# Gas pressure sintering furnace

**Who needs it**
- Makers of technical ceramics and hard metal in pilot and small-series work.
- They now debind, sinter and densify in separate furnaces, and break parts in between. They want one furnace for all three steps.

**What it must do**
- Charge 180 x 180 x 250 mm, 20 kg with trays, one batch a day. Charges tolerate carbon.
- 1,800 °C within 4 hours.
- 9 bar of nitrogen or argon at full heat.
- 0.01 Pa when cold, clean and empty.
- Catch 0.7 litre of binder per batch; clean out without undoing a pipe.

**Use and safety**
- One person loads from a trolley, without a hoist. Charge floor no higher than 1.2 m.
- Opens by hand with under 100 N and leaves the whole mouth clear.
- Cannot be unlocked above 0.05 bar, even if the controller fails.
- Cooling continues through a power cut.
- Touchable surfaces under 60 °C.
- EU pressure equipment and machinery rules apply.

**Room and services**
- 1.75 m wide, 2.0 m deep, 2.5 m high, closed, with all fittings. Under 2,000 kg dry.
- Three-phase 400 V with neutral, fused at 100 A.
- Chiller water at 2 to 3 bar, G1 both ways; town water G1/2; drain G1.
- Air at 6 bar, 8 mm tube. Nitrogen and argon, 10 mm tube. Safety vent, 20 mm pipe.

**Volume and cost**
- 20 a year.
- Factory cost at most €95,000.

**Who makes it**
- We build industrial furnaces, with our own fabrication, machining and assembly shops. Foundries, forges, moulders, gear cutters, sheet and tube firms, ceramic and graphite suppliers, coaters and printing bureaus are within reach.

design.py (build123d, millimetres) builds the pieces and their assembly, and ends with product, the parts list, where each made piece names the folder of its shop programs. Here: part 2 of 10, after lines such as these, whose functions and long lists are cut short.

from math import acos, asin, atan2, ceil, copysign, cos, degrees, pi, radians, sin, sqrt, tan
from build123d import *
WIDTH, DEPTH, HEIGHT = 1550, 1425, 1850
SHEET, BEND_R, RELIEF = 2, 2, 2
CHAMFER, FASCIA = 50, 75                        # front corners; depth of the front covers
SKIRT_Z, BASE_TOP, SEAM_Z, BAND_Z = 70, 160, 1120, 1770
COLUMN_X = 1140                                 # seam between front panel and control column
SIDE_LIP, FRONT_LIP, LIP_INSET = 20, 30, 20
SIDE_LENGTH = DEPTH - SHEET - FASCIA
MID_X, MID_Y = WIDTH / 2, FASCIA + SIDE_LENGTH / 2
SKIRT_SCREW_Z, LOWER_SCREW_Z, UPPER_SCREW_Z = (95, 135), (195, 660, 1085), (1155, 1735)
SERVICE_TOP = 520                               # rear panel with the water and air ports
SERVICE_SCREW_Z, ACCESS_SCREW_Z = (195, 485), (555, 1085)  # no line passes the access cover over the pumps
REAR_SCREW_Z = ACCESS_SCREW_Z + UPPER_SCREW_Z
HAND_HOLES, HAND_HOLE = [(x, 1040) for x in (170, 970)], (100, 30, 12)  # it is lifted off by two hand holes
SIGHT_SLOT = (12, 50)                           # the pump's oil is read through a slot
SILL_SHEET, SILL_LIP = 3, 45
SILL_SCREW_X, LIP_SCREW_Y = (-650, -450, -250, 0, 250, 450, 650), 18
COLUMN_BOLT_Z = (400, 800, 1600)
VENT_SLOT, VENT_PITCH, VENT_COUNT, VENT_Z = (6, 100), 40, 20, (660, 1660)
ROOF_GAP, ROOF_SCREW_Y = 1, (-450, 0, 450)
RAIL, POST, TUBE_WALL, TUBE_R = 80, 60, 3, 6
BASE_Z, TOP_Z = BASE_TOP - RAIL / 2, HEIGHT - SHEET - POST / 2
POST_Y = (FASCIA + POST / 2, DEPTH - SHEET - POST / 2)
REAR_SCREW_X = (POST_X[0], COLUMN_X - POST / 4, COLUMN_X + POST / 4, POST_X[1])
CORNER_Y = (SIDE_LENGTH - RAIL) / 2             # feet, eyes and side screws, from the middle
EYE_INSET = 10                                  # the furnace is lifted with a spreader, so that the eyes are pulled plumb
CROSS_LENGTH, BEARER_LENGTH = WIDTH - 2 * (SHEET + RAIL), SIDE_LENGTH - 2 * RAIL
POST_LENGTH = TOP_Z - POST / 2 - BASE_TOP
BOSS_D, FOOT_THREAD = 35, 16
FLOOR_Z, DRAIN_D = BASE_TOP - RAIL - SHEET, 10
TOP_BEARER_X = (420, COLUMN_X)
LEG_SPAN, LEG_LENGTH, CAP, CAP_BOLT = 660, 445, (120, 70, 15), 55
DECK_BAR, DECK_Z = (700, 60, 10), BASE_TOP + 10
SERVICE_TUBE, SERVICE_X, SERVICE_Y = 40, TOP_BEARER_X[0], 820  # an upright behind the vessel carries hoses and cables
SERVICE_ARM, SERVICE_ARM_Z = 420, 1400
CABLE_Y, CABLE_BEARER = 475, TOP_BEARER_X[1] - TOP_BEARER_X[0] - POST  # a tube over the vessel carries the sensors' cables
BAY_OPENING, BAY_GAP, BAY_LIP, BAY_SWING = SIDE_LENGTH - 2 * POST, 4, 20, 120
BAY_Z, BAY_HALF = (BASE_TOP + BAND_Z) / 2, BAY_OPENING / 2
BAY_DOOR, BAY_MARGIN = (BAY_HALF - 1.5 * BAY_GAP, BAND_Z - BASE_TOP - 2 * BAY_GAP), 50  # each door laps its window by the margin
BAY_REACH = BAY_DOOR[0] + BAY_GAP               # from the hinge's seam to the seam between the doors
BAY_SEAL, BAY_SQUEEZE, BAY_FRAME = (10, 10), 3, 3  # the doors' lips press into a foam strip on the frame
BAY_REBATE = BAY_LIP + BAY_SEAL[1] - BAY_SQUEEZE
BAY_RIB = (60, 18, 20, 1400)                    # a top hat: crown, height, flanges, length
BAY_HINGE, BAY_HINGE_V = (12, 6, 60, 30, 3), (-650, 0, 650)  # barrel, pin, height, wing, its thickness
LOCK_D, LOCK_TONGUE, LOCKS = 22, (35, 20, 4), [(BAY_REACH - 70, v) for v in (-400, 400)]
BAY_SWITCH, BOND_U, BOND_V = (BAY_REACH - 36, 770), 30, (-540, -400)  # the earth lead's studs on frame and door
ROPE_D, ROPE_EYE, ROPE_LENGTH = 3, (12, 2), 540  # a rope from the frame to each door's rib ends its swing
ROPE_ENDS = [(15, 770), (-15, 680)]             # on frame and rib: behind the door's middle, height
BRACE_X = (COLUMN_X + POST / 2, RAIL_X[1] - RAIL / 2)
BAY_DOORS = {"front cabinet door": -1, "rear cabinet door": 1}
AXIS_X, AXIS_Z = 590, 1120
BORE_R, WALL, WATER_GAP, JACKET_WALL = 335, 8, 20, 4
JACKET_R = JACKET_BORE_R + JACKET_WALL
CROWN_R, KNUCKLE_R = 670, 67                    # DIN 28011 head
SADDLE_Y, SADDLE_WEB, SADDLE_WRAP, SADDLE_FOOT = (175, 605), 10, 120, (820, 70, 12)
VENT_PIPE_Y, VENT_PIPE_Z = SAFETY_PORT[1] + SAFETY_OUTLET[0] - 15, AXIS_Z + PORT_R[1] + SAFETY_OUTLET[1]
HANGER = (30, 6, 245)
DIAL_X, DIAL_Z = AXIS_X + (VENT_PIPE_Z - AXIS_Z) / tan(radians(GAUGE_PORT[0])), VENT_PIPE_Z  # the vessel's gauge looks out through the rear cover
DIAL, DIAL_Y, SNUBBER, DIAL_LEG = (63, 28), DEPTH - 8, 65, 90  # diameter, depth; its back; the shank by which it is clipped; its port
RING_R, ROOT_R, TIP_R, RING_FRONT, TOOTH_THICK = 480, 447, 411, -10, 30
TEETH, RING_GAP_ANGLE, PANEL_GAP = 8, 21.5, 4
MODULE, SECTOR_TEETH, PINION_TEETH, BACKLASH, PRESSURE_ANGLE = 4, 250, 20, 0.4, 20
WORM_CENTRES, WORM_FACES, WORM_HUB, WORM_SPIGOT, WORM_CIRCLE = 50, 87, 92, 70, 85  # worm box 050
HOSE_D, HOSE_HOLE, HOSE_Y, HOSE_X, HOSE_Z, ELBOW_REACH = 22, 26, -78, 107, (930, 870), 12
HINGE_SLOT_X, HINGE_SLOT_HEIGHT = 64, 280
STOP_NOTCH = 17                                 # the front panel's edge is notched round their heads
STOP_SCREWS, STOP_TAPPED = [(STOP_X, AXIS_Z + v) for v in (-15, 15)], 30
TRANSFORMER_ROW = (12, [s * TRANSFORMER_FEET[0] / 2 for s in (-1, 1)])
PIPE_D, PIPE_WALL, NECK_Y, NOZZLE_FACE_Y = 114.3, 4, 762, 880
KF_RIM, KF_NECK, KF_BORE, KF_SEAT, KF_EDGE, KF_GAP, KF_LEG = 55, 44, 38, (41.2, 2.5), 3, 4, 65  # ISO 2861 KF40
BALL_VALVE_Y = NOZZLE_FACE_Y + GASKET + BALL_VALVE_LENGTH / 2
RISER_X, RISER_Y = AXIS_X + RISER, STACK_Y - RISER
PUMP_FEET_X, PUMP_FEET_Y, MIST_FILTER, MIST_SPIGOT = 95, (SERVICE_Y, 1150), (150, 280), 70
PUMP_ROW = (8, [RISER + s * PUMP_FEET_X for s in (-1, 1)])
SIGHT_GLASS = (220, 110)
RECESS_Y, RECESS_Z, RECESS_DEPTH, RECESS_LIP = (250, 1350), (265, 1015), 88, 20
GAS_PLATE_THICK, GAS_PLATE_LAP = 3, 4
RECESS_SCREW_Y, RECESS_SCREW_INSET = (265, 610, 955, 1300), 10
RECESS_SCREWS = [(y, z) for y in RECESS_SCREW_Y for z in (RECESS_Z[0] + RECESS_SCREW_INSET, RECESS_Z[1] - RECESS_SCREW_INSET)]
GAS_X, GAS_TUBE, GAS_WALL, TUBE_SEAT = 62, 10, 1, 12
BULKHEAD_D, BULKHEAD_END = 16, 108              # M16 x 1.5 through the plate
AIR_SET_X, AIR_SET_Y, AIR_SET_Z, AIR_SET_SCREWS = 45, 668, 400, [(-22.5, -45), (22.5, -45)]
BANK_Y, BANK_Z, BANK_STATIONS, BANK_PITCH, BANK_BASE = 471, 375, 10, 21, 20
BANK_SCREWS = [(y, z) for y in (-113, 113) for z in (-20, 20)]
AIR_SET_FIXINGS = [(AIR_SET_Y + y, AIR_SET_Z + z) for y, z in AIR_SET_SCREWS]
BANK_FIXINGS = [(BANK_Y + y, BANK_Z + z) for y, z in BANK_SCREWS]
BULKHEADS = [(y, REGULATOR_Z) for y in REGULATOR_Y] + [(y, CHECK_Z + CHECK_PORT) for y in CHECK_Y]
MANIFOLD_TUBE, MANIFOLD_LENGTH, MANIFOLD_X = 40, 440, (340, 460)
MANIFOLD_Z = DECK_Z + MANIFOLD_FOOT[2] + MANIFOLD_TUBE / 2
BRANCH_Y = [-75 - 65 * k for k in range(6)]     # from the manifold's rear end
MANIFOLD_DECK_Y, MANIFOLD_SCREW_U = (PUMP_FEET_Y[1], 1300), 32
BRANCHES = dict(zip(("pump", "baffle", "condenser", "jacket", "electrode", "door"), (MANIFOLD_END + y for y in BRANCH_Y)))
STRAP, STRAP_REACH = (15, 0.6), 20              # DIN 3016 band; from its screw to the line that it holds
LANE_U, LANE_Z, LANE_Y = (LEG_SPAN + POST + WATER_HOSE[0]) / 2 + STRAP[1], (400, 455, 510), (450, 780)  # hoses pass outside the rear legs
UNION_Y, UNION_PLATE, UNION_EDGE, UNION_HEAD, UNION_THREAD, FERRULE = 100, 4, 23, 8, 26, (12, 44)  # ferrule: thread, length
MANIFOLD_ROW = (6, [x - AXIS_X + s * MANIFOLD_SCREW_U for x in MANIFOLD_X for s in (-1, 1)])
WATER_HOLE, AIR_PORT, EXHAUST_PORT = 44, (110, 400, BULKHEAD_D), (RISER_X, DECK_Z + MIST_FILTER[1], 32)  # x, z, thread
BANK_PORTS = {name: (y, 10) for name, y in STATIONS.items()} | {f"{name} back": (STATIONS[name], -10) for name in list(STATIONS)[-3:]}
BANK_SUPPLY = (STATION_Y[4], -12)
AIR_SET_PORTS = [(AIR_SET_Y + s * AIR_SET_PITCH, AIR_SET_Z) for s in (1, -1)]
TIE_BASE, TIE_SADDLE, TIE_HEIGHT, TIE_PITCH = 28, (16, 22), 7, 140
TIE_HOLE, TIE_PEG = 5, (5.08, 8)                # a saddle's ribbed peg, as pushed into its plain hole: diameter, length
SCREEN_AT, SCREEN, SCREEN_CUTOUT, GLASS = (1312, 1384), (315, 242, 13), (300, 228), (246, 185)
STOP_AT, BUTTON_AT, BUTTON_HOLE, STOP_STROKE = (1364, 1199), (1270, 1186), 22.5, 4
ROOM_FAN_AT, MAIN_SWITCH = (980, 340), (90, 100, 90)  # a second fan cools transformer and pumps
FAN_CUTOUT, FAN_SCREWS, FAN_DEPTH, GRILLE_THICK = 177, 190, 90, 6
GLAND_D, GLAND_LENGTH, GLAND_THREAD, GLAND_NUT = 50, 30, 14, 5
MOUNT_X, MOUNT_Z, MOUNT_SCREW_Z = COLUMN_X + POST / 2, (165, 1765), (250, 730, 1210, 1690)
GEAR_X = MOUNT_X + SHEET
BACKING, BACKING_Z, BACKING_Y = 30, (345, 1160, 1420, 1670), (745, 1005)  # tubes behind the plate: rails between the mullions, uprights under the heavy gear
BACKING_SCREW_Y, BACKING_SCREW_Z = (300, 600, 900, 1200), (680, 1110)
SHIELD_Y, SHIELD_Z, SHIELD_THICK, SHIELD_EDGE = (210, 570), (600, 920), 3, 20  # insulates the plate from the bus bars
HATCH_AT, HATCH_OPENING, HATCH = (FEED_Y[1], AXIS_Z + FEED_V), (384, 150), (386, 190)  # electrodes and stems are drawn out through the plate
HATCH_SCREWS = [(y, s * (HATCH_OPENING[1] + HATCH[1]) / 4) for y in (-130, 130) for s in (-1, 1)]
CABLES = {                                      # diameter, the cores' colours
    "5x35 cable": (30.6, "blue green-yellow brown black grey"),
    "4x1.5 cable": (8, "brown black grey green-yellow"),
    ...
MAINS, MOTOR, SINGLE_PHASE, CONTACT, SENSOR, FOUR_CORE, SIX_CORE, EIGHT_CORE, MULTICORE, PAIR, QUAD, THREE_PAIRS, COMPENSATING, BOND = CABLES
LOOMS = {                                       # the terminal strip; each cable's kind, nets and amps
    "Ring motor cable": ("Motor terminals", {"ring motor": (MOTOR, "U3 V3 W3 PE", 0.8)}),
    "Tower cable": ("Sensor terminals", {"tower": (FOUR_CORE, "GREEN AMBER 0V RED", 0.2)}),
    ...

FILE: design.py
TRAY_Y, FLOW_X, CLIMB_X, BANK_X = 690, 490, 390, 190  # the floor duct, and where cables leave it for flow switches, service post and valve bank
FEED_AT, CROSSING_X, FAN_CABLE_Z = (656, 585), 860, 205  # the cables of transformer, diffusion pump and cabinet fan
DECK_SADDLE_Y, CROSSING_ROW = -15, (TIE_HOLE, [CROSSING_X - AXIS_X - k * TIE_PITCH for k in (0, 1)])
DECK_HOLES = [(d, [(u, 0) for u in places]) for d, places in (TRANSFORMER_ROW, PUMP_ROW, MANIFOLD_ROW, CROSSING_ROW)] + [(TIE_HOLE, [(FLOW_X - AXIS_X, DECK_SADDLE_Y)])]
TIE_RAIL, TIE_RAIL_AT, TIE_RAIL_FOOT = (370, 16, 28), (730, 290), 20  # under the field terminals: length, width, height
TIE_SLOT, TIE_SLOT_PITCH, TIE_SLOTS = (3, 8), 10, 34
LOOM_GLAND = (32, 21)                           # one size for the three looms; it closes down to 13
POWER_GLAND, HEATER_BUNDLE = (GLAND_D, CABLES[MAINS][0]), 26  # one size for the mains cable and the transformer's feed; it closes down to 22
GLANDS = {                                      # in the mounting plate: place, thread, bore
    "heater gland": (FEED_AT, *POWER_GLAND), "Motor gland": ((315, 1730), BULKHEAD_D, 8), "sensor gland": ((CABLE_Y, 1730), *LOOM_GLAND),
    "floor gland": ((TRAY_Y, 195), *LOOM_GLAND), "load gland": ((850, 195), *LOOM_GLAND),
}
BOX_ROOM, BOX_GLAND, M12_SOCKET = (24, 43), 20, 10  # a terminal box's room: diameter, depth
MOTOR_BOX, THERMOCOUPLE_BOX = (200, WORM_FACES / 2 + 86, WORM_CENTRES), (26, 0, 84)  # cable entries and sockets, each on its unit
VANE_BOX, DIFFUSION_BOX = (45, -210, 218), (110, 0, -440)
BALL_SOCKET, GAUGE_SOCKET, METER_SOCKET, SENSOR_SOCKET = (-55, 0, 302), (0, 30, 75), (0, 13, 80), 80
BANK_SOCKET, FLOW_LEAD, FAN_LEAD, TOWER_LEAD = (BANK_SCREWS[-1][0], 0), (30, 0, 16), (-70, 10 - FAN_DEPTH, (1 - FAN_CUTOUT) / 2), 125
SWITCH_LENGTH, REED_U, SCREEN_BACK, CONTACT_BACK = 62, 20, 40, 55

# ---- Switchgear
DIN_Z, DIN_LENGTH, ROW_SCREWS, GEAR_FOOT, BLOCK_PITCH = (1600, 1350, 400), 1000, (-480, 480), 4, 5.2
DUCT, DUCT_SLOT, DUCT_PITCH, WIRE_LEVEL = (40, 80), 16, 25, 32
DUCT_HOLE = 9                                   # the screws pass slots in the ducts' floors
DUCT_Z, DUCT_Y = (1725, 1475, 1225, 525), (175, 1325)  # the level ducts; the two upright ones
RISER_MIDDLE = (DUCT_Z[1] + DUCT_Z[3]) / 2
DUCTS = {                                       # length, span of the screws, where fingers are broken out (along, side), middles on the plate
    "Top duct": (700, 600, [], [(950, DUCT_Z[0])]),
    "Long duct": (1100, 960, [], [(750, z) for z in DUCT_Z[1:3]]),
    "Low duct": (925, 825, [], [(662.5, DUCT_Z[3])]),
    "Link duct": (300, 200, [(z - DIN_Z[0], 1) for z in DUCT_Z[:2]], [(DUCT_Y[1], DIN_Z[0])]),
    "Riser duct": (1000, 800, [(z - RISER_MIDDLE, -1) for z in DUCT_Z[1:]], [(DUCT_Y[0], RISER_MIDDLE)]),
    "Floor duct": (1000, LEG_SPAN, [(FLOW_X - AXIS_X, 1), (CLIMB_X - AXIS_X, 1), (BANK_X - AXIS_X, -1), (BANK_X - AXIS_X, 1)], []),
}
SPLIT_LIDS = {name: ("Top duct", "Link duct") for name in ("Riser duct", "Floor duct")}  # these two have lids in two lengths, cut like those of the short ducts
STRIPS = {strip: {name: nets.split() for other, cables in LOOMS.values() if other == strip for name, (_, nets, _) in cables.items()} for strip, _ in LOOMS.values()}
BLOCKS = {strip: sum(map(len, groups.values())) for strip, groups in STRIPS.items()}
PLATE_GEAR = {                                  # place, size, fixing holes
    "Main breaker": ((1150, 950), (105, 160, 90), (35, 185)),
    "Heater contactor": ((920, 950), (120, 160, 135), (90, 185)),
    "Thyristor controller": ((FEED_AT[0] + 50, 900), (240, 340, 230), (180, 370)),
    "Earth bar": ((1100, 650), (250, 30, 24), (280, 0)),
}
PLC_Y, PLC_WIDTH, MODULE_WIDTH = 700, 130, 45   # the modules stand hard against the PLC and each other, and the bus plug of each slides into its neighbour
RAIL_GEAR = {                                   # rail, places along y, size
    "PLC": (0, [PLC_Y], (PLC_WIDTH, 100, 82)),
    "PLC module": (0, [PLC_Y + PLC_WIDTH / 2 + (k + 0.5) * MODULE_WIDTH for k in range(3)], (MODULE_WIDTH, 100, 82)),
    "Temperature limiter": (0, [1000], (45, 90, 110)),
    "Safety relay": (0, [1100], (45, 100, 120)),
    "Power supply": (0, [1200], (40, 125, 120)),
    "Motor contactor": (1, [400, 450, 500, 550], (45, 78, 95)),
    "Motor breaker": (1, [750, 800], (45, 90, 100)),
    "Circuit breaker": (1, [1000, 1050, 1100], (36, 85, 78)),
    "Power terminals": (2, [1150], (96, 62, 75)),
    **{strip: (rail, [y], (BLOCKS[strip] * BLOCK_PITCH + 20, 50, 58))
       for strip, rail, y in zip(STRIPS, (0, 0, 2, 2), (GLANDS["Motor gland"][0][0], CABLE_Y, TRAY_Y - 10, GLANDS["load gland"][0][0]))},
}
TERMINALS = {                                   # rows: above (1) or below (-1), offset, pitch, height over the plate, marks
    "Main breaker": [(1, 0, 35, 45, "1 3 5"), (-1, 0, 35, 45, "2 4 6")],
    "Heater contactor": [(1, 0, 30, 50, "1 3 5"), (-1, 0, 30, 50, "2 4 6"), (1, 0, 30, 20, "T1 T3 T5"), (1, -50, 8, 60, "A1 A2")],
    "Thyristor controller": [(-1, 50, 30, 50, "L1 L2 L3"), (-1, -50, 30, 110, "T1 T2 T3"), (-1, 108, 16, 18, "PE"), (1, -50, 8, WIRE_LEVEL, "L N"), (1, 50, 5, WIRE_LEVEL, "S+ S-")],
    "Earth bar": [(-1, -80, 20, 11, "1 2 3"), (-1, 0, 20, 11, "4"), (-1, 42, 20, 11, "5"), (1, -100, 20, 11, "6"), (1, 110, 20, 11, "7")],
    "PLC": [(1, -40, 5, WIRE_LEVEL, "L+ M I0 I1 I2 I3 I4 I5 I6"), (1, 4, 5, WIRE_LEVEL, "I7 I8 I9 I10 I11 I12"), (1, 44, 5, WIRE_LEVEL, "I13 I14 I15 I16 I17 I18 I19"),
            (-1, -36, 5, WIRE_LEVEL, "1L Q0 Q1 Q2 2L Q3 Q4 Q5 Q6 Q7 Q8"), (-1, 36, 5, WIRE_LEVEL, "Q9 Q10 Q11 Q12 Q13 Q14 Q15 Q16 Q17 Q18 Q19")],
    "Power terminals": [(1, -40, 16, 40, "N2"), (1, -8, 16, 40, "PE2"), (1, 24, 16, 40, "1 2 3"), (-1, 8, 16, 40, "N PE L1 L2 L3")],
    **{name: [(1, 0, pitch, WIRE_LEVEL, upper), (-1, 0, pitch, WIRE_LEVEL, lower)] for name, pitch, upper, lower in (
        ("PLC module", 5, "L+ M", "0+ 0- 1+ 1- 2+ 2- 3+ 3-"), ("Temperature limiter", 7, "A1 A2 21 24", "TC+ TC- 11 14"),
        ("Safety relay", 6, "A1 A2 13 23 33 34", "S11 S12 S21 S22 S34 14 24"), ("Power supply", 6, "P1 P2 P3 M1 M2 M3", "L N PE"),
        ("Motor contactor", 9, "1 3 5 21 A1", "2 4 6 22 A2"), ("Motor breaker", 14, "1 3 5", "2 4 6"), ("Circuit breaker", 18, "1 N", "2 N2"))},
}
PLC_SOCKET = (0, -RAIL_GEAR["PLC"][2][1] / 2, 49)
MOUNT_FIXINGS = [(y, z) for along, heights in ((POST_Y, MOUNT_SCREW_Z), (BACKING_SCREW_Y, BACKING_Z), (BACKING_Y, BACKING_SCREW_Z)) for y in along for z in heights]
DIN_FIXINGS = [(MID_Y + y, z) for z in DIN_Z for y in ROW_SCREWS]
DUCT_FIXINGS = [(y, z + s * span / 2) if y in DUCT_Y else (y + s * span / 2, z) for _, span, _, middles in DUCTS.values() for y, z in middles for s in (-1, 1)]
GEAR_FIXINGS = sorted({(y + a * across / 2, z + b * high / 2) for (y, z), _, (across, high) in PLATE_GEAR.values() for a in (-1, 1) for b in (-1, 1)})
SHIELD_FIXINGS = [(y + a * SHIELD_EDGE, z + b * SHIELD_EDGE) for y, a in zip(SHIELD_Y, (1, -1)) for z, b in zip(SHIELD_Z, (1, -1))]
HATCH_FIXINGS = [(HATCH_AT[0] + y, HATCH_AT[1] + z) for y, z in HATCH_SCREWS]
TIE_RAIL_FIXINGS = [(TIE_RAIL_AT[0] + s * (TIE_RAIL[0] + TIE_RAIL_FOOT + SHEET) / 2, TIE_RAIL_AT[1]) for s in (-1, 1)]
MAINS_TIES = [(1335, z) for z in (720, 850, 980)] + [(1038, z) for z in (880, 1020)]
CLINCH = (6.4, 0.9, 8.7, 2)                     # M5 clinch nut: shank and its length, body and its height

# ---- Fasteners
CLEAR = {4: 4.5, 5: 5.5, 6: 6.6, 8: 9, 10: 11, 12: 13.5, 16: 17.5}
TAP_DEPTH = {5: 14, 6: 11, 8: 20, 10: 32, 12: 28, 16: 35}  # of blind holes
COUNTERBORE = {5: 9, 6: 11, 12: 20}
CAP_HEAD = {5: (8.5, 4), 6: (10, 5), 8: (13, 6), 10: (16, 8), 12: (18, 10), 16: (24, 14)}  # ISO 4762: head, key
BUTTON_HEAD = {4: (7.6, 2.2, 2.5), 5: (9.5, 2.75, 3), 6: (10.5, 3.3, 4)}  # ISO 7380: head, height, key
SPRING_WASHER = {8: (18, 2), 12: (29, 3)}       # DIN 6908, captive and conical, as pressed flat: it keeps a warm joint tight
HEX_HEAD = {6: (10, 4, 5.2), 8: (13, 5.3, 6.8), 10: (16, 6.4, 8.4), 12: (18, 7.5, 10.8), 16: (24, 10, 14.8)}  # flats, head, nut

X, Y, Z = Vector(1, 0, 0), Vector(0, 1, 0), Vector(0, 0, 1)
ORIGIN, CUT = Vector(0, 0, 0), Mode.SUBTRACT
STANDING = (Align.CENTER, Align.CENTER, Align.MIN)


# ======== Features, each acting on the part being built

def block(x, y, z, mode=Mode.ADD):
    """A box; each size is (from, to), or a width about 0."""
    spans = [sorted(s) if isinstance(s, tuple) else (-s / 2, s / 2) for s in (x, y, z)]
    with Locations(tuple((a + b) / 2 for a, b in spans)):
        Box(*(b - a for a, b in spans), mode=mode)


def rod(d, start, along, length, mode=Mode.ADD):
    with Locations(Plane(origin=start, z_dir=along)):
        Cylinder(d / 2, length, align=STANDING, mode=mode)


def holes(d, places, along, depth):
    with Locations(*(Plane(origin=p, z_dir=along) for p in places)):
        Cylinder(d / 2, depth, align=STANDING, mode=CUT)


def outline(corners):
    """A closed polygon; a third number rounds that corner."""
    with BuildSketch(mode=Mode.PRIVATE) as sketch:
        Polygon(*(c[:2] for c in corners), align=None)
        for c in corners:
            if len(c) > 2:
                fillet(sketch.vertices().sort_by_distance((c[0], c[1], 0))[0], c[2])
    return sketch.sketch


def rounded(width, height, radius):
    with BuildSketch(mode=Mode.PRIVATE) as sketch:
        RectangleRounded(width, height, radius)
    return sketch.sketch


def prism(sketch, plane, start, end, mode=Mode.ADD):
    """The sketch, laid on the plane and extruded between two heights over it."""
    extrude(plane.offset(start) * sketch, end - start, dir=plane.z_dir, mode=mode)


def hexagon(flats, start, along, length, mode=Mode.ADD, sides=6, turn=0):
    with BuildSketch(mode=Mode.PRIVATE) as sketch:
        RegularPolygon(flats / 2, sides, major_radius=False, rotation=turn)
    prism(sketch.sketch, Plane(origin=start, z_dir=along), 0, length, mode)


def turned(profile, along=Z, at=ORIGIN, mode=Mode.ADD):
    """A half section of (radius, length) corners, or a sketch of one, revolved about a line."""
    across = Plane(origin=at, z_dir=along).x_dir
    section = Plane(origin=at, x_dir=across, z_dir=across.cross(along)) * (outline(profile) if isinstance(profile, list) else profile)
    revolve(section, Axis(at, along), mode=mode)


def folded(line, thick=SHEET, radius=BEND_R):
    """The section of bent sheet that lies to the left of a line of corners."""
    points = [Vector(*p) for p in line]
    ways = [(b - a).normalized() for a, b in zip(points, points[1:])]
    near, far = [], []
    for point, before, after in zip(points, ways[:1] + ways, ways + ways[-1:]):
        other = point + Z.cross(before + after) * (thick / (1 + before.dot(after)))
        turn = before.cross(after).Z
        radii = [(), ()] if abs(turn) < 1e-6 else [(radius + thick,), (radius,)][::1 if turn > 0 else -1]
        near.append((point.X, point.Y, *radii[0]))
        far.append((other.X, other.Y, *radii[1]))
    return outline(near + far[::-1])


def lip(middle, length, out, inward, depth, thick=SHEET, relief=RELIEF):
    """Folds part of a panel's edge inward, with a relief at each end; middle lies on the outer corner."""
    plane = Plane(origin=middle, x_dir=out, z_dir=out.cross(inward))
    back = thick + BEND_R + thick / 2
    prism(outline([(-back, 0), (0, 0), (0, thick), (-back, thick)]), plane, -length / 2 - relief, length / 2 + relief, CUT)
    prism(folded([(-back, 0), (0, 0), (0, depth)], thick), plane, -length / 2, length / 2)


def pan(width, height, depth):
    """A sheet with all four edges folded up."""
    bend = SHEET + BEND_R + SHEET / 2
    block(width - 2 * bend, height - 2 * bend, (0, SHEET))
    for out, reach, length in ((X, width, height), (Y, height, width), (-X, width, height), (-Y, height, width)):
        lip(out * (reach / 2), length - 2 * bend, out, Z, depth)


def box_tube(width, height, plane, start, end):
    prism(rounded(width, height, TUBE_R), plane, start, end)
    prism(rounded(width - 2 * TUBE_WALL, height - 2 * TUBE_WALL, TUBE_R - TUBE_WALL), plane, start, end, CUT)


def ring(outer, inner, start, end, along=Z, mode=Mode.ADD):
    """A plain ring between two radii."""
    turned([(inner, start), (outer, start), (outer, end), (inner, end)], along, mode=mode)


def bent(corners, d, radius, wall=0):
    """Rod or tube along a line of corners."""
    with BuildLine(mode=Mode.PRIVATE) as path:
        FilletPolyline(*corners, radius=radius)
    with BuildSketch(Plane(origin=corners[0], z_dir=Vector(corners[1]) - Vector(corners[0])), mode=Mode.PRIVATE) as section:
        Circle(d / 2)
        if wall:
            Circle(d / 2 - wall, mode=CUT)
    sweep(section.sketch, path.line)


def polar(radius, angle):
    return radius * cos(radians(angle)), radius * sin(radians(angle))


def around(radius, angle, y=0):
    """A point on a circle about the y axis."""
    u, v = polar(radius, angle)
    return Vector(u, y, v)


def bolt_circle(d, count):
    """Holes that straddle the centre lines."""
    return [polar(d / 2, (k + 0.5) * 360 / count) for k in range(count)]


def grid(across, along):
    return sorted({(a * across / 2, b * along / 2) for a in (-1, 1) for b in (-1, 1)})


def arcs(inner, outer, spans, corner=0):
    """Sectors of a ring, each between two angles."""
    with BuildSketch(mode=Mode.PRIVATE) as sketch:
        for a, b in spans:
            with BuildLine():
                for r in (inner, outer):
                    ThreePointArc(polar(r, a), polar(r, (a + b) / 2), polar(r, b))
                for angle in (a, b):
                    Line(polar(inner, angle), polar(outer, angle))
            make_face()
        if corner:
            fillet(sketch.vertices(), corner)
    return sketch.sketch


def dish(crown, thick, hole, rim):
    """Half section of a spherical dish with its outer apex at 0, between two radii."""
    with BuildSketch(mode=Mode.PRIVATE) as sketch:
        with Locations((0, crown)):
            Circle(crown)
            Circle(crown - thick, mode=CUT)
        with Locations((hole, 0)):
            Rectangle(rim - hole, crown, align=Align.MIN, mode=Mode.INTERSECT)
    return sketch.sketch


def head_section(offset, thick):
    """Half section of a torispherical head that lies offset outside the vessel's bore."""
    knuckle = BORE_R - KNUCKLE_R
    angle = degrees(acos(knuckle / (CROWN_R - KNUCKLE_R)))
    centre = -(CROWN_R - KNUCKLE_R) * sin(radians(angle))
    with BuildSketch(mode=Mode.PRIVATE) as sketch:
        with BuildLine():
            ends = []
            for o in (offset, offset + thick):
                bend = CenterArc((knuckle, 0), KNUCKLE_R + o, 0, angle)
                ends.append((PIPE_D / 2, centre + sqrt((CROWN_R + o) ** 2 - (PIPE_D / 2) ** 2)))
                TangentArc(bend @ 1, ends[-1], tangent=bend % 1)
            Line(*ends)
            Line((BORE_R + offset, 0), (BORE_R + offset + thick, 0))
        make_face()
    return sketch.sketch


def tooth_gaps(teeth, angles):
    """Involute tooth spaces, each centred on an angle."""
    pitch = MODULE * teeth / 2
    base, root, top = pitch * cos(radians(PRESSURE_ANGLE)), pitch - 1.25 * MODULE, pitch + 1.1 * MODULE
    involute = lambda r: tan(acos(base / r)) - acos(base / r)
    half = lambda r: degrees((pi * MODULE + BACKLASH) / (4 * pitch) + involute(max(r, base)) - involute(pitch))
    low = max(base, root)
    radii = [low + (top - low) * (k / 4) ** 1.5 for k in range(5)]
    with BuildSketch(mode=Mode.PRIVATE) as sketch:
        for a in angles:
            with BuildLine():
                for side in (-1, 1):
                    Spline(*(polar(r, a + side * half(r)) for r in radii))
                    if low > root:
                        Line(polar(root, a + side * half(low)), polar(low, a + side * half(low)))
                for r in (root, top):
                    ThreePointArc(polar(r, a - half(r)), polar(r, a), polar(r, a + half(r)))
            make_face()
        if low > root:
            fillet([v for v in sketch.vertices() if Vector(v).length < (root + low) / 2], 0.48 * MODULE)
    return sketch.sketch


def kf_end(face, out, length):
    """A KF40 flange (ISO 2861) on a neck that runs back from its face."""
    cone = KF_EDGE + (KF_RIM - KF_NECK) / 2 * tan(radians(15))
    turned([(0, 0), (KF_RIM / 2, 0), (KF_RIM / 2, KF_EDGE), (KF_NECK / 2, cone), (KF_NECK / 2, length), (0, length)], -out, face)


def kf_bore(face, out, depth):
    rod(KF_BORE, face, -out, depth, CUT)
    rod(KF_SEAT[0], face, -out, KF_SEAT[1], CUT)


def ferrule_ends(ends):
    """Twin-ferrule ports for the gas tube; each end is (centre, way, reach)."""
    nut, flats, neck, bore = 17, 19, 15, 7
    for centre, way, reach in ends:
        rod(neck, centre, way, reach - nut)
        hexagon(flats, Vector(centre) + way * (reach - nut), way, nut)
    for centre, way, reach in ends:
        rod(bore, centre, way, reach, CUT)
        rod(GAS_TUBE, Vector(centre) + way * reach, -way, TUBE_SEAT, CUT)


def cable_entry(face, out, cable):
    """A gland on the wall of a terminal box, and the room behind it."""
    d, (room, depth) = CABLES[cable][0], BOX_ROOM
    hexagon(round(d) + 12, face, out, BOX_GLAND / 2)
    rod(round(d) + 9, face, out, BOX_GLAND)
    rod(room, Vector(face) - out * depth, out, depth - 3, CUT)
    rod(d + 0.2, Vector(face) - out * depth, out, depth + BOX_GLAND, CUT)


def bulkhead(at):
    """The outlet of a panel fitting: a collar before the gas plate and a threaded port through it."""
    rod(20, at, X, RECESS_DEPTH - GAS_X)
    rod(BULKHEAD_D, at, X, BULKHEAD_END - GAS_X)
    rod(7, at, X, BULKHEAD_END - GAS_X, CUT)
    rod(GAS_TUBE, Vector(at) + X * (BULKHEAD_END - GAS_X), -X, TUBE_SEAT, CUT)


# ======== Frame

FLANK_ROW, REAR_ROW, FLANK_OFFSET = LOWER_SCREW_Z + UPPER_SCREW_Z, SERVICE_SCREW_Z + REAR_SCREW_Z, Y * ((RAIL - POST) / 2)
BAY_HINGE_SCREWS = [(FLANK_OFFSET.Y - (POST + BAY_GAP) / 2, v) for v in (-18, 18)]  # in line with the side screws
BAY_ROW = FLANK_ROW + tuple(BAY_Z + hinge + v for hinge in BAY_HINGE_V for _, v in BAY_HINGE_SCREWS)
POST_ROWS = {                                   # the way that a wall faces, the offset across it, the holes' heights
    "Front post": [(-X, FLANK_OFFSET, FLANK_ROW), (X, FLANK_OFFSET, BAY_ROW)],
    "Rear post": [(-X, -FLANK_OFFSET, FLANK_ROW), (X, -FLANK_OFFSET, BAY_ROW), (Y, ORIGIN, REAR_ROW)],
    "Mullion": [(X, ORIGIN, MOUNT_SCREW_Z), (Y, X * (-POST / 4), REAR_ROW), (Y, X * (POST / 4), REAR_ROW)],
}
SERVICE_LENGTH, HANGER_DROP = TOP_Z - POST / 2 - DECK_Z, TOP_Z - POST / 2 - VENT_PIPE_Z - STRAP_REACH
FLANK_TIES = (555, 105)                         # along each top bearer: the first saddle, the pitch
CARRIERS = {                                    # the middle of each tube that carries lines
    "Stand leg": Vector(AXIS_X + LEG_SPAN / 2, SADDLE_Y[1], BASE_TOP + LEG_LENGTH / 2),
    "Top bearer": Vector(SERVICE_X, MID_Y, TOP_Z),
    "Service post": Vector(SERVICE_X, SERVICE_Y, DECK_Z + SERVICE_LENGTH / 2),
    "Service arm": Vector(SERVICE_X, SERVICE_Y + (SERVICE_TUBE + SERVICE_ARM) / 2, SERVICE_ARM_Z),
    "Cable bearer": Vector(sum(TOP_BEARER_X) / 2, CABLE_Y, TOP_Z),
    "Base bearer": Vector(AXIS_X + LEG_SPAN / 2, MID_Y, BASE_Z),
    "Cabinet brace": Vector(sum(BRACE_X) / 2, MID_Y, TOP_Z),
}


def in_bay(side, u, v, depth=0):
    """A place on the front (-1) or rear (1) cabinet door, so deep behind its face."""
    return Vector(WIDTH - depth, MID_Y + side * (BAY_REACH - u), BAY_Z + v)


def on_post(z, way, along=Z, aside=ORIGIN):
    return "Service post", Vector(SERVICE_X, SERVICE_Y, z) + way * (SERVICE_TUBE / 2) + aside, way, along


def tie_row(name, carrier, first, way, along, count, pitch=TIE_PITCH):
    """Numbered fixings in a line."""
    return {f"{name} {k + 1}": (carrier, Vector(first) + along * (k * pitch), way, along) for k in range(count)}


# Each fixing: what carries it, its screw's place, the way that the wall faces, the way that the line runs
STRAPS = [("Stand leg", Vector(AXIS_X + (LEG_SPAN + POST) / 2, SADDLE_Y[1], z + STRAP_REACH), X, Y) for z in LANE_Z]
STRAPS += [on_post(z, X, aside=Y * (-STRAP_REACH / 2)) for z in (850, 1330)]
SADDLES = {
    **tie_row("post", *on_post(740, Y), 5), **tie_row("post top", *on_post(1650, Y, -Z), 2), "post side": on_post(1430, -X),
    **tie_row("riser", *on_post(280, -X), 6),
    **tie_row("arm", "Service arm", (SERVICE_X, 940, SERVICE_ARM_Z - SERVICE_TUBE / 2), -Z, Y, 3),
    **tie_row("arm top", "Service arm", (SERVICE_X, 900, SERVICE_ARM_Z + SERVICE_TUBE / 2), Z, Y, 2),
    **tie_row("flank", "Top bearer", (SERVICE_X + POST / 2, FLANK_TIES[0], TOP_Z), X, Y, 3, FLANK_TIES[1]),
    "bay flank": ("Top bearer-2", Vector(COLUMN_X + POST / 2, sum(FLANK_TIES), TOP_Z), X, Y),
    **tie_row("top", "Cable bearer", (1045, CABLE_Y, TOP_Z - SERVICE_TUBE / 2), -Z, -X, 5, 130),
    **tie_row("brace", "Cabinet brace", (1270, MID_Y, TOP_Z - SERVICE_TUBE / 2), -Z, X, 2, 125),
    "leg": ("Stand leg", Vector(AXIS_X + LEG_SPAN / 2, SADDLE_Y[1] + POST / 2, FEED_AT[1]), Y, X),
    **tie_row("base", "Base bearer", (AXIS_X + LEG_SPAN / 2, 940, BASE_TOP), Z, Y, 3),
    "deck": ("Deck bar-3", Vector(FLOW_X, PUMP_FEET_Y[0] + DECK_SADDLE_Y, DECK_Z), Z, Y),
    **tie_row("crossing", "Deck bar-5", (CROSSING_X, MANIFOLD_DECK_Y[1], DECK_Z), Z, -X, 2),
    **{f"mains {k}": ("Mounting plate", Vector(GEAR_X, *at), X, Z) for k, at in enumerate(MAINS_TIES, 1)},
}
TIE_BASES = {
    **{key: fixing for name, y, z, along, count in (("gas riser", 420, 510, Z, 2), ("gas", 490, 730, Y, 6), ("vacuum riser", 535, 510, Z, 1),
                                                    ("vacuum", 610, 590, Y, 2), ("main", 1300, AIR_SET_Z, -Y, 4))
       for key, fixing in tie_row(name, "Gas plate-1", (RECESS_DEPTH + GAS_PLATE_THICK, y, z), X, along, count).items()},
    **tie_row("fan", "Mounting plate-1", (GEAR_X, 955, FAN_CABLE_Z), X, Y, 3, 130),
    "main earth": ("Mounting plate-1", Vector(GEAR_X, 1142, 565), X, Z), "controller earth": ("Mounting plate-1", Vector(GEAR_X, 905, 697), X, Y),
    "switch box": ("Isolation valve-1", Vector(AXIS_X + 30, BALL_VALVE_Y + 40, AXIS_Z + BALL_SOCKET[2]), Y, X),
    **tie_row("flow", "Water manifold-2", (MANIFOLD_X[1] + MANIFOLD_TUBE / 2, BRANCHES["door"], MANIFOLD_Z), X, Y, 5, BRANCH_Y[0] - BRANCH_Y[1]),
}
BRIDGES = {name: ("Jacket shell", Vector(AXIS_X, 0, AXIS_Z) + around(JACKET_R, angle, y), around(1, angle), Y) for name, angle, y in (
    ("left sensors", 96, 355), ("right sensors", 84, 355), ("door lead", 66, 230),
    ("jacket rear", 118, 590), ("jacket middle", 118, 450), ("jacket front", 118, 310))}
TRAY_SCREW = ("Base bearer", Vector(AXIS_X + LEG_SPAN / 2, TRAY_Y, BASE_TOP), Z, X)
EARTH_STUDS = {                                 # the copy that each is welded to, its place, its axis, the way that the wire leaves
    "frame": ("Stand leg-4", Vector(AXIS_X + LEG_SPAN / 2, SADDLE_Y[1] + POST / 2, 545), Y, X),
    "vessel": ("Saddle web-2", Vector(700, SADDLE_Y[1] + SADDLE_WEB / 2, 710), Y, X),
    "service panel": ("Service panel-1", Vector(850, DEPTH - SHEET, 210), -Y, X),
    "switch panel": ("Switch panel-1", Vector(1345, DEPTH - SHEET, 800), -Y, -X),
    **{f"{door} frame": ("Cabinet frame-1", in_bay(s, BOND_U, BOND_V[0], BAY_REBATE), X, Z) for door, s in BAY_DOORS.items()},
    **{f"{door} leaf": (f"Cabinet door-{k}", in_bay(s, BOND_U, BOND_V[1], SHEET), -X, -Z) for k, (door, s) in enumerate(BAY_DOORS.items(), 1)},
}


def make_base_side_rail():
    with BuildPart() as part:
        box_tube(RAIL, RAIL, Plane.XZ, -SIDE_LENGTH / 2, SIDE_LENGTH / 2)
        holes(BOSS_D, [(0, s * CORNER_Y, -RAIL / 2) for s in (-1, 1)], Z, RAIL)
        holes(6, [(-RAIL / 2, s * CORNER_Y, z - BASE_Z) for s in (-1, 1) for z in SKIRT_SCREW_Z], X, TUBE_WALL)
    return part.part


def make_top_side_rail():
    with BuildPart() as part:
        box_tube(RAIL, POST, Plane.XZ, -SIDE_LENGTH / 2, SIDE_LENGTH / 2)
        holes(BOSS_D, [(EYE_INSET, s * CORNER_Y, -POST / 2) for s in (-1, 1)], Z, POST)
        holes(6, [(0, y, POST / 2) for y in ROOF_SCREW_Y], -Z, TUBE_WALL)
    return part.part


def plain_tube(width, height, plane, length):
    with BuildPart() as part:
        box_tube(width, height, plane, -length / 2, length / 2)
    return part.part

def make_base_cross_rail():
    return plain_tube(RAIL, RAIL, Plane.YZ, CROSS_LENGTH)


def make_top_cross_rail():
    return plain_tube(RAIL, POST, Plane.YZ, CROSS_LENGTH)


def make_base_bearer():
    return frame_tube("Base bearer", RAIL, Plane.XZ, BEARER_LENGTH)


def frame_tube(name, side, plane, length):
    """Square tube with the holes of the clips and tie saddles that it carries."""
    with BuildPart() as part:
        box_tube(side, side, plane, -length / 2, length / 2)
        for at, way, d in clip_holes(name):
            rod(d, at, -way, TUBE_WALL, CUT)
    return part.part


def clip_holes(name):
    """Mouth, way and size of each such hole, from the tube's middle."""
    return [(at - CARRIERS[name], way, d) for d, places in ((6, STRAPS), (TIE_HOLE, SADDLES.values()), (4, [TRAY_SCREW])) for carrier, at, way, _ in places if carrier == name]


def make_top_bearer():
    return frame_tube("Top bearer", POST, Plane.XZ, BEARER_LENGTH)


def make_stand_leg():
    return frame_tube("Stand leg", POST, Plane.XY, LEG_LENGTH)


def make_service_post():
    return frame_tube("Service post", SERVICE_TUBE, Plane.XY, SERVICE_LENGTH)


def make_service_arm():
    return frame_tube("Service arm", SERVICE_TUBE, Plane.XZ, SERVICE_ARM)


def make_cable_bearer():
    return frame_tube("Cable bearer", SERVICE_TUBE, Plane.YZ, CABLE_BEARER)


def make_backing_rail():
    with BuildPart() as part:
        box_tube(BACKING, BACKING, Plane.XZ, -BAY_HALF, BAY_HALF)
        holes(6, [(BACKING / 2, y - MID_Y, 0) for y in BACKING_SCREW_Y], -X, TUBE_WALL)
    return part.part


def make_backing_upright():
    with BuildPart() as part:
        box_tube(BACKING, BACKING, Plane.XY, BACKING / 2, BACKING_Z[1] - BACKING_Z[0] - BACKING / 2)
        holes(6, [(BACKING / 2, 0, z - BACKING_Z[0]) for z in BACKING_SCREW_Z], -X, TUBE_WALL)
    return part.part


def make_pipe_hanger():
    width, thick, length = HANGER
    with BuildPart() as part:
        block((0, thick), width, (HANGER_DROP - length, HANGER_DROP))
        rod(6, ORIGIN, X, thick, CUT)
    return part.part


def make_union_plate():
    """Welded to the front left post; it anchors the two hoses that flex with the door."""
    root, low, high = SHEET + POST - HOSE_X, HOSE_Z[1] - HOSE_Z[0] - UNION_EDGE, UNION_EDGE
    with BuildPart() as part:
        prism(outline([(root, low), (UNION_EDGE, low, 15), (UNION_EDGE, high, 15), (root, high)]), Plane.XZ, 0, UNION_PLATE)
        holes(LOCK_D + 0.5, [Z * (z - HOSE_Z[0]) for z in HOSE_Z], -Y, UNION_PLATE)
    return part.part


def post_holes(name):
    """The mouths of an upright's M6 holes, each with the way that its wall faces."""
    return [(way * (POST / 2) + offset + Z * (z - BASE_TOP), way) for way, offset, heights in POST_ROWS[name] for z in heights]


def post(name):
    with BuildPart() as part:
        box_tube(POST, POST, Plane.XY, 0, POST_LENGTH)
        for at, way in post_holes(name):
            rod(6, at, -way, TUBE_WALL, CUT)
    return part.part


def make_front_post():
    """Tapped on both flanks, so that it serves left and right."""
    return post("Front post")


def make_rear_post():
    return post("Rear post")


def make_mullion():
    return post("Mullion")


def sleeve(outer, inner, length, along=Z):
    with BuildPart() as part:
        ring(outer / 2, inner / 2, 0, length, along)
    return part.part


def make_foot_boss():
    return sleeve(BOSS_D, FOOT_THREAD, RAIL)


def make_eye_boss():
    return sleeve(BOSS_D, FOOT_THREAD, POST)


def make_leg_cap():
    length, width, thick = CAP
    with BuildPart() as part:
        block((-width / 2, length - width / 2), width, (0, thick))
        holes(16, [(CAP_BOLT, 0, 0)], Z, thick)
    return part.part


def make_deck_bar():
    """A flat across the bearers, tapped for transformer, pump and manifolds alike, and drilled for cable saddles."""
    with BuildPart() as part:
        block(DECK_BAR[0], DECK_BAR[1], (0, DECK_BAR[2]))
        for d, places in DECK_HOLES:
            holes(d, places, Z, DECK_BAR[2])
    return part.part


def make_floor_sheet():
    with BuildPart() as part:
        block(CROSS_LENGTH + RAIL / 2, BEARER_LENGTH + RAIL / 2, (0, SHEET))
        holes(DRAIN_D, [(AXIS_X - MID_X, s * BEARER_LENGTH / 3, 0) for s in (-1, 1)], Z, SHEET)
    return part.part


def plan(inset, back):
    """The cabinet's outline from above, about its middle, set in from the outer faces."""
    side, corner = MID_X - inset, CHAMFER + inset * tan(radians(22.5))
    return [(-side, back), (-side, corner), (corner - MID_X, inset), (MID_X - corner, inset), (side, corner), (side, back)]


def make_sill():
    """Carries the front covers, below and above."""
    edge = plan(SHEET, FASCIA)
    with BuildPart() as part:
        prism(folded([(FASCIA, -SILL_LIP), (FASCIA, 0), (0, 0)], SILL_SHEET, SILL_SHEET), Plane.YZ, -MID_X, MID_X)
        prism(outline([edge[0], *((*c, BEND_R) for c in edge[1:-1]), edge[-1]]), Plane.XY, -SILL_LIP, 0, Mode.INTERSECT)
        holes(6, [(x, LIP_SCREW_Y, 0) for x in SILL_SCREW_X], -Z, SILL_SHEET)
    return part.part


# ======== Covers; the flat ones lie with their outer face on z = 0

def front_strip(height):
    with BuildPart() as part:
        prism(folded(plan(0, FASCIA)), Plane.XY, 0, height)
    return part.part


def make_front_skirt():
    return front_strip(BASE_TOP - SKIRT_Z)


def make_front_band():
    return front_strip(HEIGHT - BAND_Z)


def strip(length, height, screws=()):
    with BuildPart() as part:
        block(length, (0, height), (0, SHEET))
        if screws:
            holes(CLEAR[6], screws, Z, SHEET)
    return part.part


def side_screws(heights, foot):
    return [(s * CORNER_Y, z - foot, 0) for s in (-1, 1) for z in heights]


def make_side_skirt():
    return strip(SIDE_LENGTH, BASE_TOP - SKIRT_Z, side_screws(SKIRT_SCREW_Z, SKIRT_Z))


def make_side_band():
    return strip(SIDE_LENGTH, HEIGHT - BAND_Z)


def make_rear_band():
    return strip(WIDTH, HEIGHT - BAND_Z)


def front_lips(left, right, seam_hole):
    """The screwed lips and the bolted return of a front cover; x counts from the seam between the two."""
    height = BAND_Z - BASE_TOP
    for z, out in ((0, -Z), (height, Z)):
        lip(((left + right) / 2, 0, z), right - left - 2 * LIP_INSET, out, Y, FRONT_LIP)
    screws = [x + MID_X - COLUMN_X for x in SILL_SCREW_X]
    holes(CLEAR[6], [(x, LIP_SCREW_Y, 0) for x in screws if left < x < right], Z, height)
    holes(seam_hole, [(-SHEET, LIP_SCREW_Y, z - BASE_TOP) for z in COLUMN_BOLT_Z], X, 2 * SHEET)


def make_front_panel():
    left, centre, middle = -COLUMN_X, AXIS_X - COLUMN_X, AXIS_Z - BASE_TOP
    with BuildPart() as part:
        prism(folded([(left, FASCIA), (left, CHAMFER), (left + CHAMFER, 0), (0, 0), (0, FRONT_LIP)]), Plane.XY, 0, BAND_Z - BASE_TOP)
        front_lips(left + CHAMFER, 0, CLINCH[0])
        holes(2 * (RING_R + PANEL_GAP), [(centre, 0, middle)], Y, SHEET)
        block((left + HINGE_SLOT_X, centre), (0, SHEET), (middle - HINGE_SLOT_HEIGHT / 2, middle + HINGE_SLOT_HEIGHT / 2), CUT)
        holes(STOP_NOTCH, [(left + x, 0, z - BASE_TOP) for x, z in STOP_SCREWS], Y, SHEET)
        holes(HOSE_HOLE, [(left + HOSE_X, 0, z - BASE_TOP) for z in HOSE_Z], Y, SHEET)
    return part.part


def make_control_panel():
    right = WIDTH - COLUMN_X
    spot = lambda at: (at[0] - COLUMN_X, 0, at[1] - BASE_TOP)
    with BuildPart() as part:
        prism(folded([(0, FRONT_LIP), (0, 0), (right - CHAMFER, 0), (right, CHAMFER), (right, FASCIA)]), Plane.XY, 0, BAND_Z - BASE_TOP)
        front_lips(0, right - CHAMFER, CLEAR[5])
        with Locations(spot(SCREEN_AT)):
            Box(SCREEN_CUTOUT[0], 2 * SHEET, SCREEN_CUTOUT[1], mode=CUT)
        holes(BUTTON_HOLE, [spot(STOP_AT), spot(BUTTON_AT)], Y, SHEET)  # IEC 60947-5-1, 22 mm
    return part.part


def side_panel(foot, top, screw_heights, window=False):
    with BuildPart() as part:
        block(SIDE_LENGTH, (0, top - foot), (0, SHEET))
        for y, out in ((0, -Y), (top - foot, Y)):
            lip((0, y, 0), BEARER_LENGTH, out, Z, SIDE_LIP)
        holes(CLEAR[6], side_screws(screw_heights, foot), Z, SHEET)
        if window:
            block(tuple(y - MID_Y for y in RECESS_Y), tuple(z - foot for z in RECESS_Z), (0, SHEET), CUT)
    return part.part


def make_upper_side_panel():
    return side_panel(SEAM_Z, BAND_Z, UPPER_SCREW_Z)


def make_lower_left_panel():
    return side_panel(BASE_TOP, SEAM_Z, LOWER_SCREW_Z, window=True)


def make_post_strip():
    """Covers a right-hand post; a cabinet door's hinges are screwed through it."""
    return strip(POST, BAND_Z - BASE_TOP, [(FLANK_OFFSET.Y, z - BASE_TOP, 0) for z in BAY_ROW])


def make_cabinet_frame():
    """Welded between the posts and rails, as the rebate of both doors."""
    middle = BAY_Z - BASE_TOP
    with BuildPart() as part:
        block(BAY_OPENING, (-middle, POST_LENGTH - middle), (0, BAY_FRAME))
        for s in (-1, 1):
            prism(rounded(*(size - 2 * BAY_MARGIN for size in BAY_DOOR), 20), Plane((s * BAY_REACH / 2, 0, 0)), 0, BAY_FRAME, CUT)
            rod(12.5, (s * (BAY_REACH - BAY_SWITCH[0]), BAY_SWITCH[1], 0), Z, BAY_FRAME, CUT)
            rod(CLINCH[0], (s * BAY_REACH / 2 - ROPE_ENDS[0][0], ROPE_ENDS[0][1], 0), Z, BAY_FRAME, CUT)
    return part.part


def make_cabinet_post():
    return plain_tube(SERVICE_TUBE, SERVICE_TUBE, Plane.XY, POST_LENGTH)


def make_cabinet_brace():
    return frame_tube("Cabinet brace", SERVICE_TUBE, Plane.YZ, BRACE_X[1] - BRACE_X[0])


def make_cabinet_door():
    with BuildPart() as part:
        pan(*BAY_DOOR, BAY_LIP)
        with BuildSketch():
            with Locations(*((u - BAY_REACH / 2, v) for u, v in LOCKS)):  # the usual cut-out of a quarter-turn lock, 22.5 x 20.2
                Circle(LOCK_D / 2 + 0.25)
            with Locations((LOCKS[0][0] - BAY_REACH / 2, 0)):
                Rectangle(20.2, BAY_DOOR[1], mode=Mode.INTERSECT)
        extrude(amount=SHEET, mode=CUT)
    return part.part


def make_cabinet_door_rib():
    crown, height, flange, length = BAY_RIB
    half = [(crown / 2, height - SHEET), (crown / 2, 0), (crown / 2 + flange, 0)]
    with BuildPart() as part:
        prism(folded([(-u, z) for u, z in half[::-1]] + half), Plane.XZ, -length / 2, length / 2)
        holes(CLINCH[0], [(s * ROPE_ENDS[1][0], -s * ROPE_ENDS[1][1], height) for s in (-1, 1)], -Z, SHEET)
    return part.part


def make_check_rope():
    """As it hangs behind the shut door; one eye lies on the frame, the other on the rib."""
    (across, upper), (_, lower) = ROPE_ENDS
    eye, thick = ROPE_EYE
    foot = (upper + lower + pi * across - ROPE_LENGTH) / 2 - across
    with BuildPart() as part:
        bent([(across, upper - eye, 0), (across, foot, 0), (-across, foot, 0), (-across, lower - eye, 0)], ROPE_D, across - 1)
        for (u, v), way in zip(ROPE_ENDS, (-Z, Z)):
            rod(2 * ROPE_D, (u, v - eye / 2 + 1, 0), -Y, eye)
            rod(eye, Vector(u, v) + way * (ROPE_D / 2), way, thick)
            rod(CLEAR[5], Vector(u, v), way, ROPE_D / 2 + thick, CUT)
    return part.part


def make_cabinet_seal():
    (width, thick), outside = BAY_SEAL, [size + BAY_GAP - 1 for size in BAY_DOOR]
    with BuildPart() as part:
        block(*outside, (-thick, 0))
        block(*(size - 2 * width for size in outside), (-thick, 0), CUT)
    return part.part


def hinge_wing(side, knuckles):
    """Half of a hinge, which lies on z = 0 with its barrel over the seam."""
    barrel, _, height, wing, thick = BAY_HINGE
    block((side * (barrel / 2 + 1), side * wing), height, (-thick, 0))
    for low, high in knuckles:
        rod(barrel, (0, low, -barrel / 2), Y, high - low)
        block((0, side * wing), (low, high), (-thick, 0))


def make_cabinet_hinge():
    barrel, pin, height, _, thick = BAY_HINGE
    with BuildPart() as part:
        hinge_wing(-1, [(-height / 2, -height / 4), (height / 4, height / 2)])
        rod(pin - 0.06, (0, -height / 2, -barrel / 2), Y, height)
        holes(CLEAR[6], [(u, v, 0) for u, v in BAY_HINGE_SCREWS], -Z, thick)
    return part.part


def make_cabinet_hinge_wing():
    barrel, pin, height, *_ = BAY_HINGE
    with BuildPart() as part:
        hinge_wing(1, [(0.05 - height / 4, height / 4 - 0.05)])
        rod(pin, (0, -height / 2, -barrel / 2), Y, height, CUT)
    return part.part


def make_cam_lock():
    """Its collar lies on the door's face, z = 0; two flats keep it from turning."""
    with BuildPart() as part:
        turned([(7, -4), (12.5, -4), (14, -2), (14, 0), (LOCK_D / 2, 0), (LOCK_D / 2, 18), (5, 18), (5, 8), (7, 8)])
        for s in (-1, 1):
            block((s * 10, s * LOCK_D), LOCK_D, (0, 18), CUT)
    return part.part


def make_cam_lock_tongue():
    """The spindle takes a square key; the tongue draws up behind the frame."""
    (reach, width, thick), grip = LOCK_TONGUE, BAY_REBATE + BAY_FRAME
    with BuildPart() as part:
        turned([(0, 5), (6.95, 5), (6.95, 8), (4.95, 8), (4.95, 18.1), (7, 18.1), (7, grip), (0, grip)])
        block(8, 8, (-3, 5))
        prism(rounded(reach + width / 2, width, 6), Plane(((reach - width / 2) / 2, 0, 0)), grip, grip + thick)
        chamfer(part.faces().filter_by(Plane.XY).sort_by(Axis.Z)[-2].outer_wire().edges(), 2.5)
    return part.part


def recess_shelf(up):
    line = [(SHEET, -up * SHEET), (RECESS_DEPTH, -up * SHEET), (RECESS_DEPTH, up * RECESS_LIP)]
    with BuildPart() as part:
        prism(folded(line[::up]), Plane.XZ, RECESS_Y[0] - RECESS_Y[1], 0)
        holes(CLEAR[4], [(RECESS_DEPTH, y - RECESS_Y[0], up * RECESS_SCREW_INSET) for y in RECESS_SCREW_Y], -X, SHEET)
    return part.part


def make_recess_floor():
    return recess_shelf(1)


def make_recess_ceiling():
    return recess_shelf(-1)


def make_recess_cheek():
    with BuildPart() as part:
        block((SHEET, RECESS_DEPTH), (0, SHEET), (-SHEET, RECESS_Z[1] - RECESS_Z[0] + SHEET))
    return part.part


def make_gas_plate():
    spots = lambda places: [(y - RECESS_Y[0], z - RECESS_Z[0], 0) for y, z in places]
    with BuildPart() as part:
        block(*((-GAS_PLATE_LAP, b - a + GAS_PLATE_LAP) for a, b in (RECESS_Y, RECESS_Z)), (0, GAS_PLATE_THICK))
        holes(4, spots(RECESS_SCREWS), Z, GAS_PLATE_THICK)
        holes(BULKHEAD_D + 0.5, spots(BULKHEADS), Z, GAS_PLATE_THICK)
        holes(5, spots(AIR_SET_FIXINGS + BANK_FIXINGS), Z, GAS_PLATE_THICK)
        holes(14, spots([(BANK_Y + BANK_SOCKET[0], BANK_Z + BANK_SOCKET[1])]), Z, GAS_PLATE_THICK)
        holes(16, spots([(BANK_Y + y, BANK_Z + z) for y, z in (BANK_SUPPLY, *BANK_PORTS.values())] + AIR_SET_PORTS + [(AIR_SET_Y, AIR_SET_Z)]), Z, GAS_PLATE_THICK)
    return part.part


def rear_sheet(left, right, foot, top, columns, heights):
    """A rear cover with its lips between the posts, and its screw holes; x as in the cabinet."""
    block((left, right), (0, top - foot), (0, SHEET))
    for y, out in ((0, -Y), (top - foot, Y)):
        lip(((left + right) / 2, y, 0), right - left - 2 * RAIL, out, Z, SIDE_LIP)
    holes(CLEAR[6], [(x, z - foot, 0) for x in columns for z in heights], Z, SHEET)


def fan_cutout(x, z):
    with Locations((x, z - BASE_TOP)):
        Box(FAN_CUTOUT, FAN_CUTOUT, 2 * SHEET, mode=CUT)
    holes(4, [(x + a, z - BASE_TOP + b, 0) for a, b in grid(FAN_SCREWS, FAN_SCREWS)], Z, SHEET)


def vent_slots(height):
    with BuildSketch(mode=Mode.PRIVATE) as slots:
        with Locations((COLUMN_X / 2, height)), GridLocations(VENT_PITCH, 0, VENT_COUNT, 1):
            SlotOverall(VENT_SLOT[1], VENT_SLOT[0], rotation=90)
    prism(slots.sketch, Plane.XY, 0, SHEET, CUT)


def make_rear_cover():
    with BuildPart() as part:
        rear_sheet(0, COLUMN_X, SEAM_Z, BAND_Z, REAR_SCREW_X[:2], UPPER_SCREW_Z)
        vent_slots(VENT_Z[1] - SEAM_Z)
        holes(HOSE_HOLE, [(AXIS_X, VENT_PIPE_Z - SEAM_Z, 0)], Z, SHEET)
        holes(DIAL[0] + 4, [(DIAL_X, DIAL_Z - SEAM_Z, 0)], Z, SHEET)
    return part.part


def make_access_cover():
    with BuildPart() as part:
        rear_sheet(0, COLUMN_X, SERVICE_TOP, SEAM_Z, REAR_SCREW_X[:2], ACCESS_SCREW_Z)
        vent_slots(VENT_Z[0] - SERVICE_TOP)
        for x, z in HAND_HOLES:
            prism(rounded(*HAND_HOLE), Plane((x, z - SERVICE_TOP, 0)), 0, SHEET, CUT)
    return part.part


def make_service_panel():
    with BuildPart() as part:
        rear_sheet(0, COLUMN_X, BASE_TOP, SERVICE_TOP, REAR_SCREW_X[:2], SERVICE_SCREW_Z)
        holes(WATER_HOLE, [(x, MANIFOLD_Z - BASE_TOP, 0) for x in MANIFOLD_X], Z, SHEET)
        for x, z, d in (AIR_PORT, EXHAUST_PORT):
            holes(d + 0.5, [(x, z - BASE_TOP, 0)], Z, SHEET)
        fan_cutout(*ROOM_FAN_AT)
        prism(rounded(*SIGHT_SLOT, 4), Plane((RISER_X, DECK_Z + SIGHT_GLASS[1] - BASE_TOP, 0)), 0, SHEET, CUT)
    return part.part
